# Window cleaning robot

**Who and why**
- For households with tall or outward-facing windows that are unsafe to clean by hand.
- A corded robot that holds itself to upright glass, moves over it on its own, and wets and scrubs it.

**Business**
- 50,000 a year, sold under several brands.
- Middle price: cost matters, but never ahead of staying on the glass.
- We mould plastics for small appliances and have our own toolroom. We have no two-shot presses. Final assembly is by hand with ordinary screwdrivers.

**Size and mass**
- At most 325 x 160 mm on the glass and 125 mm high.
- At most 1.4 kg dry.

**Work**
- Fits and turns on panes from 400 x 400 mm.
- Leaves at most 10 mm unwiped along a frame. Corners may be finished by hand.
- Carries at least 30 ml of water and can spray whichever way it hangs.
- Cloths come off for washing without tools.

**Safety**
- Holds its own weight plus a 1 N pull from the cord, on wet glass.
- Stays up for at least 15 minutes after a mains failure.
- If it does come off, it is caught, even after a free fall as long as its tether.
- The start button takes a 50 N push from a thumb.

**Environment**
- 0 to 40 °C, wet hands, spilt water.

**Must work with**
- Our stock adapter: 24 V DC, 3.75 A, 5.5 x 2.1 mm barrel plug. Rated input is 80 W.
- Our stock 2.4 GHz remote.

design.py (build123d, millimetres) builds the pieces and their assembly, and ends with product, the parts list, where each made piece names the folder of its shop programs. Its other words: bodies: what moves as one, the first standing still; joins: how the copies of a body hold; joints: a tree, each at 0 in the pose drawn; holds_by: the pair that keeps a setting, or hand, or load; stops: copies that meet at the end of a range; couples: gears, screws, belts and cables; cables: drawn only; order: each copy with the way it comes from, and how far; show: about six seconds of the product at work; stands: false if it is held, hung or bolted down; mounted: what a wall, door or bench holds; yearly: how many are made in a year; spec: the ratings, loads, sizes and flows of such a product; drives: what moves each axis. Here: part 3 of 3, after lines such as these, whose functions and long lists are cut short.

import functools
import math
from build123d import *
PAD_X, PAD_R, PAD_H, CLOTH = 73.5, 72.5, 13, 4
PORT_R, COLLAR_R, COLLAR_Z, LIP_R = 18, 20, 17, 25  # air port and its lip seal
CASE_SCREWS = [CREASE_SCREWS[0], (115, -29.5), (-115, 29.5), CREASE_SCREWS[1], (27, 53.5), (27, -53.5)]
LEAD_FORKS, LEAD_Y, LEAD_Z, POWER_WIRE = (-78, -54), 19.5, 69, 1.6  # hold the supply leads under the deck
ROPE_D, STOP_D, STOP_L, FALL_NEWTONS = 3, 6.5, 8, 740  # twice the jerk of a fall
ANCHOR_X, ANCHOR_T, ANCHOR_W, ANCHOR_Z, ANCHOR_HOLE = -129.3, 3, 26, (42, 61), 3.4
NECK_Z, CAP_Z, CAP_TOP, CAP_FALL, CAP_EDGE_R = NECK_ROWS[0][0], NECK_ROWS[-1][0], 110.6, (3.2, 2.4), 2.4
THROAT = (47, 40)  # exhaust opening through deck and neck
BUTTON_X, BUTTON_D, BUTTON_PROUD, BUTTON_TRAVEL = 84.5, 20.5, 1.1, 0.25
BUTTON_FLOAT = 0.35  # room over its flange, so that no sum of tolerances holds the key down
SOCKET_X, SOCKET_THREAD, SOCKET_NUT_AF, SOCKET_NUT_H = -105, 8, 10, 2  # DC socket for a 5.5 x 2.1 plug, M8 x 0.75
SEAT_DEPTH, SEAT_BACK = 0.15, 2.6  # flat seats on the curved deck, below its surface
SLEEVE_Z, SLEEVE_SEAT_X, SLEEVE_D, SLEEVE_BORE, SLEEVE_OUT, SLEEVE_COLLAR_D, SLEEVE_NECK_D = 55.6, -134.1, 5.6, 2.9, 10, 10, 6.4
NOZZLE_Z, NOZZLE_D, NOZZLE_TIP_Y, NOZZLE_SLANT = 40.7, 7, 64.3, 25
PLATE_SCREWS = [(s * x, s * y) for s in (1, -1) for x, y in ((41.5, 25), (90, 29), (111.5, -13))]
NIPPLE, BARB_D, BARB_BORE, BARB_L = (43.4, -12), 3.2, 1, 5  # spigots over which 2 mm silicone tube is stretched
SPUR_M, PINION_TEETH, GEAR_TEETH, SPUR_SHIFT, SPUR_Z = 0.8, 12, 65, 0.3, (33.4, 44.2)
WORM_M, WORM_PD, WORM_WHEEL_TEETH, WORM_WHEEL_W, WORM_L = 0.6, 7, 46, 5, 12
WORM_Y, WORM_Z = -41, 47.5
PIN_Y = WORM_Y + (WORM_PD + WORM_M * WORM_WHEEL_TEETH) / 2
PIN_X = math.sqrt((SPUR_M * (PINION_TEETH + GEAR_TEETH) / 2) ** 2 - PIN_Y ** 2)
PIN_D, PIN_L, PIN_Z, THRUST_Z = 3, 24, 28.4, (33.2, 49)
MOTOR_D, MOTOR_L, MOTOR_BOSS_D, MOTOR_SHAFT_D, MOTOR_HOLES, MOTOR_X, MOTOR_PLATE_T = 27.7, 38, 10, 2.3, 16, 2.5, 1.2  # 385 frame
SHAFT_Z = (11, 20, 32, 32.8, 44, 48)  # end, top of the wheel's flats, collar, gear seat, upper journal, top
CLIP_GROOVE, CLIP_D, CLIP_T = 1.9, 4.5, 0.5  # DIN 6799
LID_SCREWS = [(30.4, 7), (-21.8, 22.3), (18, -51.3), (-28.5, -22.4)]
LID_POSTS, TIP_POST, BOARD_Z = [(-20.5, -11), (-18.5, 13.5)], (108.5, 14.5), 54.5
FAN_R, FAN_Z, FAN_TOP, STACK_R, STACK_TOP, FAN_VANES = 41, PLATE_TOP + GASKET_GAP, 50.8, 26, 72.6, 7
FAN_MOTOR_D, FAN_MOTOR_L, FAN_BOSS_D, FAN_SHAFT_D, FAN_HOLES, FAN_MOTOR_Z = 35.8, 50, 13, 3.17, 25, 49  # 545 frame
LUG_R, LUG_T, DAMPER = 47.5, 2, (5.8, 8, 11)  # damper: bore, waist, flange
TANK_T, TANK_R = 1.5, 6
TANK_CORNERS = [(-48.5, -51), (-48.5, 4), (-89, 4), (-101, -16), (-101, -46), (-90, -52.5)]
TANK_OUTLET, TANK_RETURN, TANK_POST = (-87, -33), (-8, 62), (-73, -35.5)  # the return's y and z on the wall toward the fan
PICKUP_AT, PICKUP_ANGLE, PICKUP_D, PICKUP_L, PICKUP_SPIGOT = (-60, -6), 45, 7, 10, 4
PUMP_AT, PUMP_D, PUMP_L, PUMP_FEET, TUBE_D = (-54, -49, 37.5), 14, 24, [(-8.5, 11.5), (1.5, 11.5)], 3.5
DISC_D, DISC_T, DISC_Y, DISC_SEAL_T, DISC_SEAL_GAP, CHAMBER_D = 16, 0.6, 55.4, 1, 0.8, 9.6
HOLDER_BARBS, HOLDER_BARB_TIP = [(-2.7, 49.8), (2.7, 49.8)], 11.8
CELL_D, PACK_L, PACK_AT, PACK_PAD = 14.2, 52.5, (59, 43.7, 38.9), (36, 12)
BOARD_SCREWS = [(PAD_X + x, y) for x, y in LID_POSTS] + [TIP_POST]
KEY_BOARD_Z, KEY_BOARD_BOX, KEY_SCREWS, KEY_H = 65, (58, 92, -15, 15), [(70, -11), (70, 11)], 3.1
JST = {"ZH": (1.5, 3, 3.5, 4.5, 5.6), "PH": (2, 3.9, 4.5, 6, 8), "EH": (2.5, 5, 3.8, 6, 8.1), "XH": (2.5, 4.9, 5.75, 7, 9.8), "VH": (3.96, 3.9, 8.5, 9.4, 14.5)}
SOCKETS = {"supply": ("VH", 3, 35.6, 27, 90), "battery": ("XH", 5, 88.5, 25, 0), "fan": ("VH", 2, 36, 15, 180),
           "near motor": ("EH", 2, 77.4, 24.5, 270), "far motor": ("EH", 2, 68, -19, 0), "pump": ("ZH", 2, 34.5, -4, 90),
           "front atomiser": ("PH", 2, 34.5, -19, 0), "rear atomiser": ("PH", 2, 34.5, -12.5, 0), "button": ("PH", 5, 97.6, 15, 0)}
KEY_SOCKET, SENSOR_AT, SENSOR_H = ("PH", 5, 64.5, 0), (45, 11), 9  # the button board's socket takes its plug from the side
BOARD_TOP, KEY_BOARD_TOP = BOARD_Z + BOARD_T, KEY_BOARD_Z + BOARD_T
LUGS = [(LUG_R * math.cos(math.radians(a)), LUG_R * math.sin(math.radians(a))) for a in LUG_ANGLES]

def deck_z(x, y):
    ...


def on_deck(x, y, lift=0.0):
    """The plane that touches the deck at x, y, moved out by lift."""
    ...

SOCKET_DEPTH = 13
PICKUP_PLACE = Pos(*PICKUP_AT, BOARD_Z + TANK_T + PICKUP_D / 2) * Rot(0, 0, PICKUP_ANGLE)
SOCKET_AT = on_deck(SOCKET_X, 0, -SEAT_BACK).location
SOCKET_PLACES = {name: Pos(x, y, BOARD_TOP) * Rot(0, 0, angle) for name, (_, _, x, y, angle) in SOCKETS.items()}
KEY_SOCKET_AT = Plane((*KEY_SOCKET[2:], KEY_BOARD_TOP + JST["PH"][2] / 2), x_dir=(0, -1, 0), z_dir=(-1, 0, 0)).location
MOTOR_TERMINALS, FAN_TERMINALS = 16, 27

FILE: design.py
# ---------------------------------------------------------------- leads and tubes
def cable(d, finish, corners):
    """A run from corner to corner, with bends of a little over three diameters' radius."""
    points = [Vector(c) for c in corners]
    legs = [b - a for a, b in zip(points, points[1:])]
    cuts = [0] + [3.2 * d * math.tan(math.radians(a.get_angle(b)) / 2) for a, b in zip(legs, legs[1:])] + [0]
    fits = [min(1, 0.98 * leg.length / max(cuts[k] + cuts[k + 1], 1e-6)) for k, leg in enumerate(legs)]
    through = [(points[0], legs[0])]
    for k in range(1, len(legs)):
        cut = cuts[k] * min(fits[k - 1], fits[k])
        through += [(points[k] - legs[k - 1].normalized() * cut, legs[k - 1]), (points[k] + legs[k].normalized() * cut, legs[k])]
    through = [t for k, t in enumerate(through) if not k or (t[0] - through[k - 1][0]).length > 0.8 and (t[0] - points[-1]).length > 0.8] + [(points[-1], legs[-1])]
    return {"d": d, "finish": finish, "through": [["body", [round(v, 2) for v in p], [round(v, 3) for v in way.normalized()]] for p, way in through]}


def contacts(place, family, poles, lead_out):
    """For each pole of a plug: where its wire leaves, and the first corner."""
    pitch, *_, mated = JST[family]
    return [[(place * Pos((k - (poles - 1) / 2) * pitch, 0, mated + z)).position for z in (-1.5, lead_out)] for k in range(poles)]


def harness(socket, d, colours, starts, way, spread=(0, 1, 0)):
    """Wires from the starts (each a list of corners), side by side along the way, into a plug on the main board; a pair takes the outer poles."""
    ends = contacts(SOCKET_PLACES[socket], *SOCKETS[socket][:2], 3.3 * d)
    ends = [ends[0], ends[-1]] if colours == PAIR else ends
    aside = lambda k: Vector(spread) * (1.15 * d * (k - (len(colours) - 1) / 2))
    return [cable(d, f"{colour} plastic", [*start, *(Vector(c) + aside(k) for c in way), *end[::-1]]) for k, (colour, start, end) in enumerate(zip(colours, starts, ends))]


def motor_leads(side):
    x = side * (PAD_X + MOTOR_X - MOTOR_L - 2.5)
    return [[(x, y, WORM_Z), (x - side * 4.8, y, WORM_Z), (x - side * 4.8, y, 58)] for y in (side * WORM_Y + s * MOTOR_TERMINALS / 2 for s in (-1, 1))]


def disc_leads(side):
    return [[(x, side * (DISC_Y + 0.1), z) for z in (NOZZLE_Z + DISC_D / 2 - 0.1, 54)] for x in (-0.5, 0.5)]


def tube(*corners, d=TUBE_D):
    return cable(d, "clear silicone", corners)


def holder_spigot(x, side, top):
    """A tube's way up from one of an atomiser holder's spigots."""
    return [(x * HOLDER_BARBS[1][0], side * HOLDER_BARBS[1][1], z) for z in (NOZZLE_Z + HOLDER_BARB_TIP, top)]


def on_pickup(x):
    return (PICKUP_PLACE * Pos(x - PICKUP_L / 2 - PICKUP_SPIGOT, 0, 0)).position


PAIR, FAN_END, FAN_LEAD_X, NOTCH_Z = ("red", "black"), FAN_MOTOR_Z + FAN_MOTOR_L + 2.8, FAN_MOTOR_D / 2 + 1.8, STACK_TOP - POWER_WIRE / 2
PUMP_IN, PUMP_OUT = (PUMP_AT[0] + s * (PUMP_L / 2 + BARB_L) for s in (-1, 1))
RETURN_X = TANK_CORNERS[0][0] + BARB_L
# Rails: 24 V, 3.75 A from the adapter through the DC socket (supply plug, its middle pole empty) and a fuse; 14.8 V, 650 mAh from the pack (battery plug: two poles each way, and its thermistor) through a fuse of its own.
# Two diodes join them into the motor rail; a step-down converter makes 3.3 V, 0.5 A from it for controller, radio, gyro, pressure sensor and button board.
# The charger gives the pack 0.27 A up to 16.8 V, and fills it in 3 hours.
# Fan motor, 14.4 V and 3.25 A, so that the pack can run it: low-side MOSFET whose shunt ends each pulse, at a mean of 3.6 A at most; fan plug, 10 A.
# A latch keeps the fan and the pack switched on through a reset of the controller. From the pack the fan takes 1.55 A for 1.8 kPa, which holds the robot for 20 minutes.
# Near and far drive motors, 0.57 A each and 0.85 A at their limit: one DRV8870 each, motor plugs 1 and 2, 3 A.
# By a shunt behind the DC socket the controller holds the whole robot to 80 W: it slows both drives in the same proportion, and charges only in pauses.
# Pump, 0.1 A: MOSFET, pump plug, 1 A. Atomiser discs: each on its own half of a third DRV8870 at 110 kHz with its own step-up tank of choke and capacitor, 1.4 W, load plugs 1 and 2, so that only the leading one sprays.
# Key and two lights: signal plugs. Held down, the key starts the robot; tapped, it pauses both drives. The fan has no emergency stop, because the robot would fall.
# Water runs from the weighted pickup through the pump, past both discs and back into the tank, so the discs stand under no pressure and air is swept out.
# The supply and button leads are 80 mm longer than drawn, so that they are plugged with the top shell held open
# The 2 x 3.5 tubes are drawn from tip to tip, but are pushed over their spigots
cables = [
    *harness("supply", POWER_WIRE, PAIR, [[(SOCKET_AT * Pos(x, y, 1.8 - SOCKET_DEPTH)).position for y in (1, 17 - x / 2)] for x in (2.5, -2.5)],
             [(LEAD_FORKS[0] - 6, LEAD_Y, LEAD_Z), (LEAD_FORKS[1] + 8, LEAD_Y, LEAD_Z), (-17, 31.5, 74), (12, 33, 76)]),
    *harness("battery", 1.3, ("red", "red", "yellow", "black", "black"),
             [[(PACK_AT[0] + PACK_L / 2, y, 47), (y + 53, y, 47), (y + 53, y, 60)] for y in (36.6, 38.2, 39.8, 41.4, 43)], [(89.5, 33, 68)], (1.3, 0, 0)),
    *harness("fan", POWER_WIRE, PAIR, [[(FAN_TERMINALS / 2, 0, FAN_END), (FAN_LEAD_X, -0.9, FAN_END), (FAN_LEAD_X, -0.9, NOTCH_Z)],
                                       [(-FAN_TERMINALS / 2, 0, FAN_END), (-7, 8.5, FAN_END), (11, 8.5, FAN_END), (FAN_LEAD_X, 0.9, FAN_END), (FAN_LEAD_X, 0.9, NOTCH_Z)]],
             [(33, 0, NOTCH_Z)], (-1, 0.98, 0)),
    *harness("near motor", 1.2, PAIR, motor_leads(-1)[::-1], [(-29, 40, 69.5), (16, 37, 69), (42, 35.2, 68.5), (66, 25.5, 68.5)], (0, -1, 0)),
    *harness("far motor", 1.2, PAIR, motor_leads(1), [(36, -36, 67), (56, -27, 68)]),
    *harness("pump", 0.8, PAIR, [[(PUMP_AT[0] + 9.5, PUMP_AT[1] + y, z) for z in (PUMP_AT[2] + PUMP_D / 2 - 0.2, 51)] for y in (-0.7, 0.7)],
             [(-34, -39, 52.5), (-22, -35, 52.5), (4, -36, 52.5), (23.5, -23, 56), (28.9, -10, 58), (29, -4, 67.4)], (-0.5, 0.9, 0)),
    *harness("front atomiser", 0.8, PAIR, disc_leads(-1), [(10, -51, 56), (18, -37, 60), (27, -26, 66.7)], (0.8, -0.7, 0)),
    *harness("rear atomiser", 0.8, PAIR, disc_leads(1), [(10, 51, 56), (16, 35, 58), (24, 20, 58), (28.3, 2, 61), (25.5, -12.5, 66.7)], (1, 0.5, 0)),
    *harness("button", 1, ("white",) * 5, [[p, (53.4 - 1.15 * k, p.Y, p.Z), (53.4 - 1.15 * k, 17.2 + 1.15 * k, p.Z)] for k, (p, _) in enumerate(contacts(KEY_SOCKET_AT, *KEY_SOCKET[:2], 4))],
             [(89, 19.5, 68)]),
    tube((*TANK_OUTLET, BOARD_Z + TANK_T + PICKUP_SPIGOT), (*TANK_OUTLET, 69.7), on_pickup(-16) + Vector(0, 0, 10.2), on_pickup(-4), on_pickup(0), d=3),
    tube((*TANK_OUTLET, BOARD_Z - BARB_L), (*TANK_OUTLET, PUMP_AT[2]), (PUMP_IN - 6.5, *PUMP_AT[1:]), (PUMP_IN, *PUMP_AT[1:])),
    tube((PUMP_OUT, *PUMP_AT[1:]), (PUMP_OUT + 11.5, *PUMP_AT[1:]), (PUMP_OUT + 11.5, PUMP_AT[1], 64), *holder_spigot(-1, -1, 64)[::-1]),
    tube(*holder_spigot(1, -1, 67.5), (-22, -25, 57), (-35, 0, 57), (-22, 25, 57), *holder_spigot(1, 1, 67.5)[::-1]),
    tube(*holder_spigot(-1, 1, 64), (-23, 36, 64), (RETURN_X + 11.5, 14, 63), (RETURN_X + 11.5, *TANK_RETURN), (RETURN_X, *TANK_RETURN)),
    tube((*NIPPLE, BOARD_TOP + BARB_L), (*NIPPLE, 76.5), (*SENSOR_AT, 76.5), (*SENSOR_AT, BOARD_TOP + SENSOR_H)),
]


# ---------------------------------------------------------------- the product
def copies(name, count, first=1):
    return [f"{name}-{k}" for k in range(first, first + count)]


def made(name, material, finish):
    return {name: {"folder": name.lower().replace(" ", "_"), "material": material, "finish": finish}}


def tapped(d, pitch, spacing):
    return [{"male": False, "d": d, "pitch": pitch, "from": [0, y, 0], "to": [0, y, -5]} for y in (-spacing / 2, spacing / 2)]


def put(names, way=(0, 0, 1), travel=90):
    return {"put": [names] if isinstance(names, str) else names, "from": list(way), "travel": travel}


def motor_group(k, side):
    way = (side, 0, 0)
    return {"group": f"motor {k}", "steps": [{"put": [f"Drive motor-{k}", f"Drive rotor-{k}"]}, put(f"Motor plate-{k}", way, 25),
                                             put(copies("Drive motor screw", 2, 2 * k - 1), way, 25), put(f"Worm-{k}", way, 20),
                                             put([f"Tip bearing inner ring-{k}", f"Tip bearing outer ring-{k}"], way, 10), put(f"Worm clip-{k}", (0, -side, 0), 8)]}


def spray_group(k, side):
    way = (0, side, 0)
    return {"group": f"spray {k}", "steps": [{"put": [f"Atomiser holder-{k}"]}, *(put(name, way, 12) for name in (f"Atomiser seal-{2 * k - 1}", f"Atomiser disc-{k}", f"Atomiser seal-{2 * k}", f"Nozzle-{k}"))]}


SIDES = (("near", 1, -1), ("far", 2, 1))
BELOW, BLACK, TURQUOISE = (0, 0, -1), "#1c1c1e plastic", "#12a5c4"
MOTOR_RPM, FAN_RPM, RATIO = 7400, 22000, WORM_WHEEL_TEETH * GEAR_TEETH / PINION_TEETH
DRIVE_MOTOR = f"DC motor RS-385, brushed, 24 V 14 W, 12.3 mN m at {MOTOR_RPM} rpm, with suppression capacitors"
FAN_MOTOR = f"DC motor RS-545, brushed, 14.4 V 47 W, 14 mN m at {FAN_RPM} rpm, with cooling vanes, knurled shaft and suppression capacitors"
KEY_SWITCH = "tactile switch 6 x 6 x 3.1, 5.2 N, 50 mA"
# kind, pairs, grams of each half
CONNECTORS = {"Supply": ("JST VH 3-pole", 1, 0.8), "Battery": ("JST XH 5-pole", 1, 0.4), "Fan": ("JST VH 2-pole", 1, 0.4), "Motor": ("JST EH 2-pole", 2, 0.2), "Pump": ("JST ZH 2-pole", 1, 0.1),
              "Load": ("JST PH 2-pole", 2, 0.4), "Signal": ("JST PH 5-pole", 2, 0.4)}
MAIN_PLUGS = [(name, k) for name, (_, count, _) in CONNECTORS.items() for k in range(1, count + 1)][:-1]
SHELL_PLUGS = ["Supply plug-1", "Signal plug-1"]  # their leads come from the top shell
PAD_SPEED, FAN_SPEED, PAD_TORQUE = round(6 * MOTOR_RPM / RATIO), 6 * FAN_RPM, 1.4  # degrees a second; N m

PIECES = {
    **made("Chassis", "ABS", BLACK), **made("Top shell", "ABS", BLACK), **made("Handle neck", "ABS", BLACK),
    # The button is translucent under its chrome, which is lasered off the symbol for the lights; that is left off
    **made("Handle cap", "ABS", "gloss #08080a plastic"), **made("Power button", "ABS", "chrome"), **made("Rope sleeve", "TPE", "black plastic"),
    **made("Pad", "fabric", f"{TURQUOISE} fabric"), **made("Cloth ring", "ABS", BLACK), **made("Wheel", "ABS", BLACK), **made("Wheel seal", "silicone", "grey rubber"),
    **made("Wheel hub", "sintered stainless steel", "stainless steel"), **made("Rope anchor", "galvanised steel DX51D", "zinc steel"),
    **made("Duct gasket", "foam", "dark grey foam"), **made("Duct cover", "ABS", BLACK), **made("Drive cover", "ABS", BLACK),
    "Output shaft": {**made("Output shaft", "stainless steel 303", "stainless steel")["Output shaft"],
                     "threads": [{"male": False, "d": 3, "pitch": 0.5, "from": [0, 0, SHAFT_Z[0]], "to": [0, 0, SHAFT_Z[0] + 7.5]}]},
    **made("Output gear", "PA6", "#e8e2cf plastic"), **made("Worm wheel", "acetal (POM)", "white plastic"), **made("Worm", "brass C360", "brass"),
    **made("Motor plate", "galvanised steel DX51D", "zinc steel"),
    **made("Fan gasket", "foam", "dark grey foam"), **made("Fan housing", "PA6-GF30", BLACK), **made("Exhaust seal", "foam", "dark grey foam"),
    **made("Impeller", "PA6-GF30", "dark grey plastic"), **made("Impeller shroud", "PA6-GF30", "dark grey plastic"),
    **made("Water tank", "PC", "gloss #0b1014 plastic"), **made("Tank floor", "PC", "gloss #0b1014 plastic"), **made("Fill plug", "silicone", f"{TURQUOISE} rubber"),
    **made("Atomiser holder", "ABS", "light grey plastic"), **made("Atomiser seal", "silicone", "white rubber"), **made("Nozzle", "ABS", "light grey plastic"),
    **made("Battery pad", "foam", "dark grey foam"), **made("Main board", "FR4", "green"), **made("Button board", "FR4", "green"),
    "DC socket": {"bought": "DC panel socket 5.5 x 2.1, 5 A, M8 x 0.75", "material": "brass", "finish": "nickel", "grams": 4,
                  "threads": [{"male": True, "d": SOCKET_THREAD, "pitch": 0.75, "from": [0, 0, 0], "to": [0, 0, SEAT_BACK + SOCKET_NUT_H]}]},
    "Socket nut": {"bought": "panel nut M8 x 0.75, 10 across flats", "material": "brass", "finish": "nickel", "grams": 0.6,
                   "threads": [{"male": False, "d": SOCKET_THREAD, "pitch": 0.75, "from": [0, 0, 0], "to": [0, 0, SOCKET_NUT_H]}]},
    **{f"{name} bearing {ring} ring": {"bought": f"BEARING {size}"} for name, size in (("Lower", 688), ("Upper", 695), ("Tip", 683)) for ring in ("inner", "outer")},  # sealed, 2RS
    "Gear pin": {"bought": f"ISO2338 {PIN_D}x{PIN_L}"}, "Worm clip": {"bought": f"DIN6799 {CLIP_GROOVE}"},
    "Safety rope": {"bought": "safety rope 3 mm braided polyamide, 4.5 m, 150 kgf, 30% stretch at break, with swaged stop that holds 740 N, one plain heat-sealed end and a loose snap hook", "material": "PA6", "finish": "black plastic", "grams": 1},
    # Each motor's screws and the wheel screws have a locking patch, and the fan's shaft a knurl; these are drawn plain
    "Drive motor": {"bought": DRIVE_MOTOR, "material": "steel", "finish": "zinc steel", "grams": 48, "threads": tapped(2.5, 0.45, MOTOR_HOLES)},
    "Drive rotor": {"bought": DRIVE_MOTOR, "material": "steel", "finish": "steel", "grams": 24},
    "Fan motor": {"bought": FAN_MOTOR, "material": "steel", "finish": "zinc steel", "grams": 110, "threads": tapped(3, 0.5, FAN_HOLES)},
    "Fan rotor": {"bought": FAN_MOTOR, "material": "steel", "finish": "steel", "grams": 55},
    "Fan damper": {"bought": "anti-vibration grommet 5.8 x 8 x 11", "material": "rubber", "finish": "black rubber", "grams": 0.3},
    "Water pump": {"bought": "micro solenoid water pump 24 V 2 W, 20 ml/min, with bracket", "material": "plastic", "finish": "grey plastic", "grams": 16},
    "Pickup weight": {"bought": "weighted pickup with strainer for 2 mm tube, 7 x 10", "material": "stainless steel", "finish": "stainless steel", "grams": 3},

    "Atomiser disc": {"bought": "piezo mesh atomiser disc 16 mm, 110 kHz, 1.5 W", "material": "stainless steel", "finish": "stainless steel", "grams": 0.6},
    "Battery": {"bought": "lithium-ion battery pack 4S 14500, 14.8 V 0.65 Ah, with protection board and thermistor", "material": "plastic", "finish": "#1450c8 plastic", "grams": 80},
    "Pressure sensor": {"bought": "pressure sensor XGZP6859D, -10 kPa, I2C", "material": "plastic", "finish": "black plastic", "grams": 0.5},
    "Radio": {"bought": "2.4 GHz transceiver module 18 x 12, 3.3 V, with printed antenna, for the stock remote", "material": "FR4", "finish": "green", "grams": 1},
    "Key switch": {"bought": KEY_SWITCH, "material": "plastic", "finish": "black plastic", "grams": 0.2},
    "Key plunger": {"bought": KEY_SWITCH, "material": "plastic", "finish": "black plastic", "grams": 0.02},
    **{f"{name} {part}": {"bought": f"{kind} {part}", "material": "PA6", "finish": "white plastic", "grams": grams} for name, (kind, _, grams) in CONNECTORS.items() for part in ("socket", "plug")},
    "Wheel screw": {"bought": "collar-head screw DIN 967 M3 x 6, A2", "material": "stainless steel", "finish": "stainless steel", "grams": 0.8,
                    "threads": [{"male": True, "d": 3, "pitch": 0.5, "from": [0, 0, 0], "to": [0, 0, -6]}]},
    "Fan screw": {"bought": f"tapping screw 2.9 x 9.5 with {DAMPER[2]} mm washer head", "material": "steel", "finish": "zinc steel", "grams": 1.2,
                  "threads": [{"male": True, "d": 2.9, "pitch": -1.1, "from": [0, 0, 0], "to": [0, 0, -9.5]}]},
    "Fan motor screw": {"bought": "ISO7045 M3x6"}, "Drive motor screw": {"bought": "ISO7045 M2.5x4"},
    "Handle screw": {"bought": "TAPPING 2.9x22"},
    **{f"{name} screw": {"bought": "TAPPING 2.9x9.5"} for name in ("Duct", "Drive cover", "Holder", "Pump", "Tank", "Board", "Button board", "Case")},
}
COUNTS = {
    **dict.fromkeys(("Wheel seal", "Drive cover", "Lower bearing outer ring", "Upper bearing outer ring", "Tip bearing outer ring", "Gear pin", "Drive motor", "Motor plate", "Fan motor screw", "Atomiser holder",
                     "Atomiser disc", "Nozzle", "Battery pad", "Pump screw", "Tank screw", "Button board screw"), 2),
    **dict.fromkeys(("Drive motor screw", "Fan damper", "Fan screw", "Atomiser seal", "Holder screw", "Handle screw"), 4),
    **{f"{name} {part}": count for name, (_, count, _) in CONNECTORS.items() for part in ("socket", "plug")},
    "Board screw": len(BOARD_SCREWS), "Duct screw": len(PLATE_SCREWS), "Case screw": len(CASE_SCREWS), "Drive cover screw": 2 * len(LID_SCREWS),
}
MOVING = {
    **{f"{end} pad": [f"{name}-{k}" for name in ("Pad", "Cloth ring", "Wheel", "Wheel hub", "Wheel screw", "Output shaft", "Output gear", "Lower bearing inner ring", "Upper bearing inner ring")] for end, k, _ in SIDES},
    **{f"{end} worm wheel": [f"Worm wheel-{k}"] for end, k, _ in SIDES},
    **{f"{end} rotor": [f"{name}-{k}" for name in ("Drive rotor", "Worm", "Tip bearing inner ring", "Worm clip")] for end, k, _ in SIDES},
    "fan": ["Fan rotor-1", "Impeller-1", "Impeller shroud-1"],
    "button": ["Power button-1", "Key plunger-1"],
}
BODY = [copy for name in PIECES for copy in copies(name, COUNTS.get(name, 1)) if not any(copy in moving for moving in MOVING.values())]

product = {
    "name": "Foxbox window cleaning robot",
    "yearly": 50000,
    "pieces": PIECES,
    # At work the pane holds it: suction presses the pads to upright glass, and the body swings about each in turn.
    # Here the near pad is the standing one; what its grip must bear is worked out above the drives
    "bodies": {**MOVING, "body": BODY},
    "stands": False,
    "mounted": ["Pad-1"],
    "joins": [
        *[[f"{a}-{k}", f"{b}-{k}", how] for k in (1, 2) for a, b, how in (
            ("Cloth ring", "Wheel", "snap"), ("Wheel", "Wheel hub", "overmould"), ("Tip bearing inner ring", "Worm", "press"), ("Worm clip", "Worm", "snap"),
            ("Output gear", "Output shaft", "press"), ("Lower bearing inner ring", "Output shaft", "press"),
            ("Upper bearing inner ring", "Output shaft", "press"), ("Worm", "Drive rotor", "press"), ("Nozzle", "Atomiser holder", "weld"))],
        *[[f"{name}-{k}", host, "press"] for k in (1, 2) for name, host in (("Lower bearing outer ring", "Duct cover-1"), ("Gear pin", "Duct cover-1"), ("Wheel seal", "Chassis-1"))],
        ["Impeller-1", "Fan rotor-1", "press"], ["Impeller shroud-1", "Impeller-1", "weld"],
        ["Tank floor-1", "Water tank-1", "weld"], ["Fill plug-1", "Water tank-1", "press"], ["Rope sleeve-1", "Top shell-1", "snap"], ["Safety rope-1", "Rope sleeve-1", "press"],
        ["Duct gasket-1", "Duct cover-1", "glue"], ["Fan gasket-1", "Duct cover-1", "glue"], ["Exhaust seal-1", "Fan housing-1", "glue"],  # self-adhesive foam
        ["Battery pad-1", "Battery-1", "glue"], ["Battery pad-2", "Battery-1", "glue"],
        ["Pressure sensor-1", "Main board-1", "solder"], ["Radio-1", "Main board-1", "solder"], ["Key switch-1", "Button board-1", "solder"], ["Signal socket-2", "Button board-1", "solder"],
        *[[f"{name} socket-{k}", "Main board-1", "solder"] for name, k in MAIN_PLUGS],
        *[[f"{name} plug-{k}", f"{name} socket-{k}", "press"] for name, k in MAIN_PLUGS + [("Signal", 2)]],
    ],
    "joints": [
        {"name": "near pad", "type": "hinge", "on": "near pad", "moves": "body", "at": [-PAD_X, 0, SHAFT_Z[2]], "axis": [0, 0, -1]},
        {"name": "far pad", "type": "hinge", "on": "body", "moves": "far pad", "at": [PAD_X, 0, SHAFT_Z[2]], "axis": [0, 0, 1]},
        *[{"name": f"{end} worm wheel", "type": "hinge", "on": "body", "moves": f"{end} worm wheel", "at": [s * (PAD_X + PIN_X), s * PIN_Y, WORM_Z], "axis": [0, 0, 1]} for end, _, s in SIDES],
        *[{"name": f"{end} rotor", "type": "hinge", "on": "body", "moves": f"{end} rotor", "at": [s * (PAD_X + MOTOR_X), s * WORM_Y, WORM_Z], "axis": [s, 0, 0]} for end, _, s in SIDES],
        {"name": "fan", "type": "hinge", "on": "body", "moves": "fan", "at": [0, 0, FAN_MOTOR_Z], "axis": [0, 0, 1]},
        {"name": "button", "type": "slide", "on": "body", "moves": "button", "at": [BUTTON_X, 0, KEY_BOARD_TOP + KEY_H], "axis": [0, 0, -1], "range": [-BUTTON_FLOAT, BUTTON_TRAVEL],
         "holds_by": ["Key plunger-1", "Key switch-1"]},  # the switch's dome returns it; below 0 the button floats up without the plunger
    ],
    "stops": [{"joint": "button", "at": -BUTTON_FLOAT, "between": ["Power button-1", "Top shell-1"]}, {"joint": "button", "at": BUTTON_TRAVEL, "between": ["Key plunger-1", "Key switch-1"]}],
    "couples": [
        *[{"follows": f"{end} worm wheel", "drive": f"{end} pad", "ratio": -GEAR_TEETH / PINION_TEETH, "between": [f"Worm wheel-{k}", f"Output gear-{k}"]} for end, k, _ in SIDES],
        *[{"follows": f"{end} rotor", "drive": f"{end} worm wheel", "ratio": -WORM_WHEEL_TEETH, "between": [f"Worm-{k}", f"Worm wheel-{k}"]} for end, k, _ in SIDES],
    ],
    # 12.3 mN m at the motor, 249 to 1 and an efficiency of 0.46 (greased worm 0.5, spur gears and bearings 0.93) give 1.4 N m; the bridges' limit gives 2.2.
    # 3 kPa on 101 cm2 press each pad on with 30 N, so its cloth grips with 20 N and scrubs at 1.15 N m. On upright glass the scrubbing pad
    # turns 8 times as fast as the body swings; its friction then carries part of the weight, and leaves the standing pad 0.5 N m to hold.
    "drives": [
        *[{"joint": f"{end} pad", "by": [f"Drive motor-{k}", f"Drive rotor-{k}"], "rated": PAD_TORQUE, "peak": 2.2, "speed": PAD_SPEED} for end, k, _ in SIDES],
        {"joint": "fan", "by": ["Fan motor-1", "Fan rotor-1"], "rated": 0.014, "peak": 0.016, "speed": FAN_SPEED},  # 32 W at the shaft from 47 W; the peak is the 3.6 A limit
    ],
    "cables": cables,
    "order": [
        {"put": ["Chassis-1"]},
        spray_group(1, -1), {"put": ["@spray 1"], "path": [[0, 5.8, 0], [0, 0, 40]]},
        spray_group(2, 1), {"put": ["@spray 2"], "path": [[0, -5.8, 0], [0, 0, 40]]},
        put(copies("Holder screw", 4)),
        motor_group(1, -1), motor_group(2, 1),
        {"group": "drives", "steps": [
            {"put": ["Duct cover-1"]}, put(copies("Gear pin", 2)),
            *[put([f"Lower bearing inner ring-{k}", f"Lower bearing outer ring-{k}"]) for k in (1, 2)],
            put(copies("Output shaft", 2)), put(copies("Output gear", 2)), put(copies("Worm wheel", 2)), put("@motor 1"), put("@motor 2"),
            *[put([f"Upper bearing inner ring-{k}", f"Upper bearing outer ring-{k}"]) for k in (1, 2)],
            put(copies("Drive cover", 2)), put(copies("Drive cover screw", 8)), put("Duct gasket-1", BELOW, 30), put("Fan gasket-1")]},
        put("@drives"), put(copies("Duct screw", 6)),
        {"group": "impeller", "steps": [{"put": ["Impeller-1"]}, put("Impeller shroud-1", BELOW, 10)]},
        {"group": "fan unit", "steps": [
            {"put": ["Fan housing-1"]}, put(["Fan motor-1", "Fan rotor-1"]), put(copies("Fan motor screw", 2), BELOW, 25), put("@impeller", BELOW, 20),
            *[put(f"Fan damper-{k + 1}", (x / LUG_R, y / LUG_R, 0), 12) for k, (x, y) in enumerate(LUGS)], put("Exhaust seal-1")]},
        put("@fan unit"), put(copies("Fan screw", 4)),
        # the short tube from tank to pump is pushed on in this group, where both its ends lie open
        {"group": "tank", "steps": [{"put": ["Tank floor-1"]}, put("Pickup weight-1", travel=15), put("Water tank-1", travel=30), put("Water pump-1", BELOW, 20), put(copies("Pump screw", 2), BELOW, 25)]},
        put("@tank"), put(copies("Tank screw", 2)),
        {"group": "pack", "steps": [{"put": ["Battery-1"]}, put("Battery pad-1", BELOW, 10), put("Battery pad-2", travel=10)]},
        put("@pack"),
        {"group": "controller", "steps": [{"put": ["Main board-1"]}, put([f"{name} socket-{k}" for name, k in MAIN_PLUGS] + ["Pressure sensor-1", "Radio-1"], travel=20)]},
        put("@controller"), put(copies("Board screw", 3)), put([f"{name} plug-{k}" for name, k in MAIN_PLUGS if f"{name} plug-{k}" not in SHELL_PLUGS]),
        {"group": "key", "steps": [{"put": ["Button board-1"]}, put(["Key switch-1", "Key plunger-1"], travel=10), put("Signal socket-2", travel=10), put("Signal plug-2", (-1, 0, 0), 10)]},
        {"group": "top", "steps": [
            {"put": ["Top shell-1"]}, put("Handle neck-1"), put("Handle cap-1"), put(copies("Handle screw", 4), BELOW, 50),
            put("Power button-1", BELOW, 40), put("@key", BELOW, 40), put(copies("Button board screw", 2), BELOW, 40),
            put("Rope sleeve-1", (-1, 0, 0), 12), put("Rope anchor-1", BELOW, 20), put("Safety rope-1", (1, 0, 0), 17),  # plain end first; the snap hook is then tied on with a figure-eight loop
            put("DC socket-1", -on_deck(SOCKET_X, 0).z_dir, 35), put("Socket nut-1", on_deck(SOCKET_X, 0).z_dir, 10)]},
        put(SHELL_PLUGS), put("@top"), put(copies("Case screw", len(CASE_SCREWS)), BELOW, 50), put("Fill plug-1", travel=30),
        put(copies("Wheel seal", 2), BELOW, 20),
        *[step for k in (1, 2) for step in ({"group": f"wheel {k}", "steps": [{"put": [f"Wheel hub-{k}"]}, put(f"Wheel-{k}", BELOW, 15)]}, put(f"@wheel {k}", BELOW, 20))],
        put(copies("Wheel screw", 2), BELOW, 20),
        # each cloth's elastic hem is stretched over its ring, not pushed straight on
        *[step for k in (1, 2) for step in ({"group": f"cloth {k}", "steps": [{"put": [f"Cloth ring-{k}"]}, put(f"Pad-{k}", BELOW, 15)]}, put(f"@cloth {k}", BELOW, 20))],
    ],
    "show": [
        {"move": {"button": BUTTON_TRAVEL}, "seconds": 0.3}, {"move": {"button": 0, "fan": 1440}, "seconds": 0.5},
        {"move": {"near pad": 25, "far pad": 200, "fan": 4320}, "seconds": 1.3},
        {"move": {"near pad": -25, "far pad": -200, "fan": 10080}, "seconds": 2.6},
        {"move": {"near pad": 0, "far pad": 0, "fan": 12960}, "seconds": 1.3},
    ],
    "spec": {"size": [2 * (PAD_X + PAD_R), 2 * PAD_R, CAP_TOP], "grams": 1200, "volts": 24, "watts": 80, "celsius": [0, 40],
             "loads": [*({"joint": f"{end} pad", "newton_metres": PAD_TORQUE} for end, _, _ in SIDES), {"on": "Rope anchor-1", "newtons": FALL_NEWTONS, "way": [-1, 0, 0], "at": [ANCHOR_X + ANCHOR_T, 0, SLEEVE_Z]},
                       {"on": "Power button-1", "newtons": 50, "way": [0, 0, -1], "at": [BUTTON_X, 0, deck_z(BUTTON_X, 0) + BUTTON_PROUD]}],
             "flows": [{"of": "air", "bar": 0.03, "in": [s * (PAD_X - PORT_R + 4), 0, COLLAR_Z + 1], "out": [0, 1.5 - THROAT[1] / 2, NECK_Z + 1]} for s in (-1, 1)]},
}
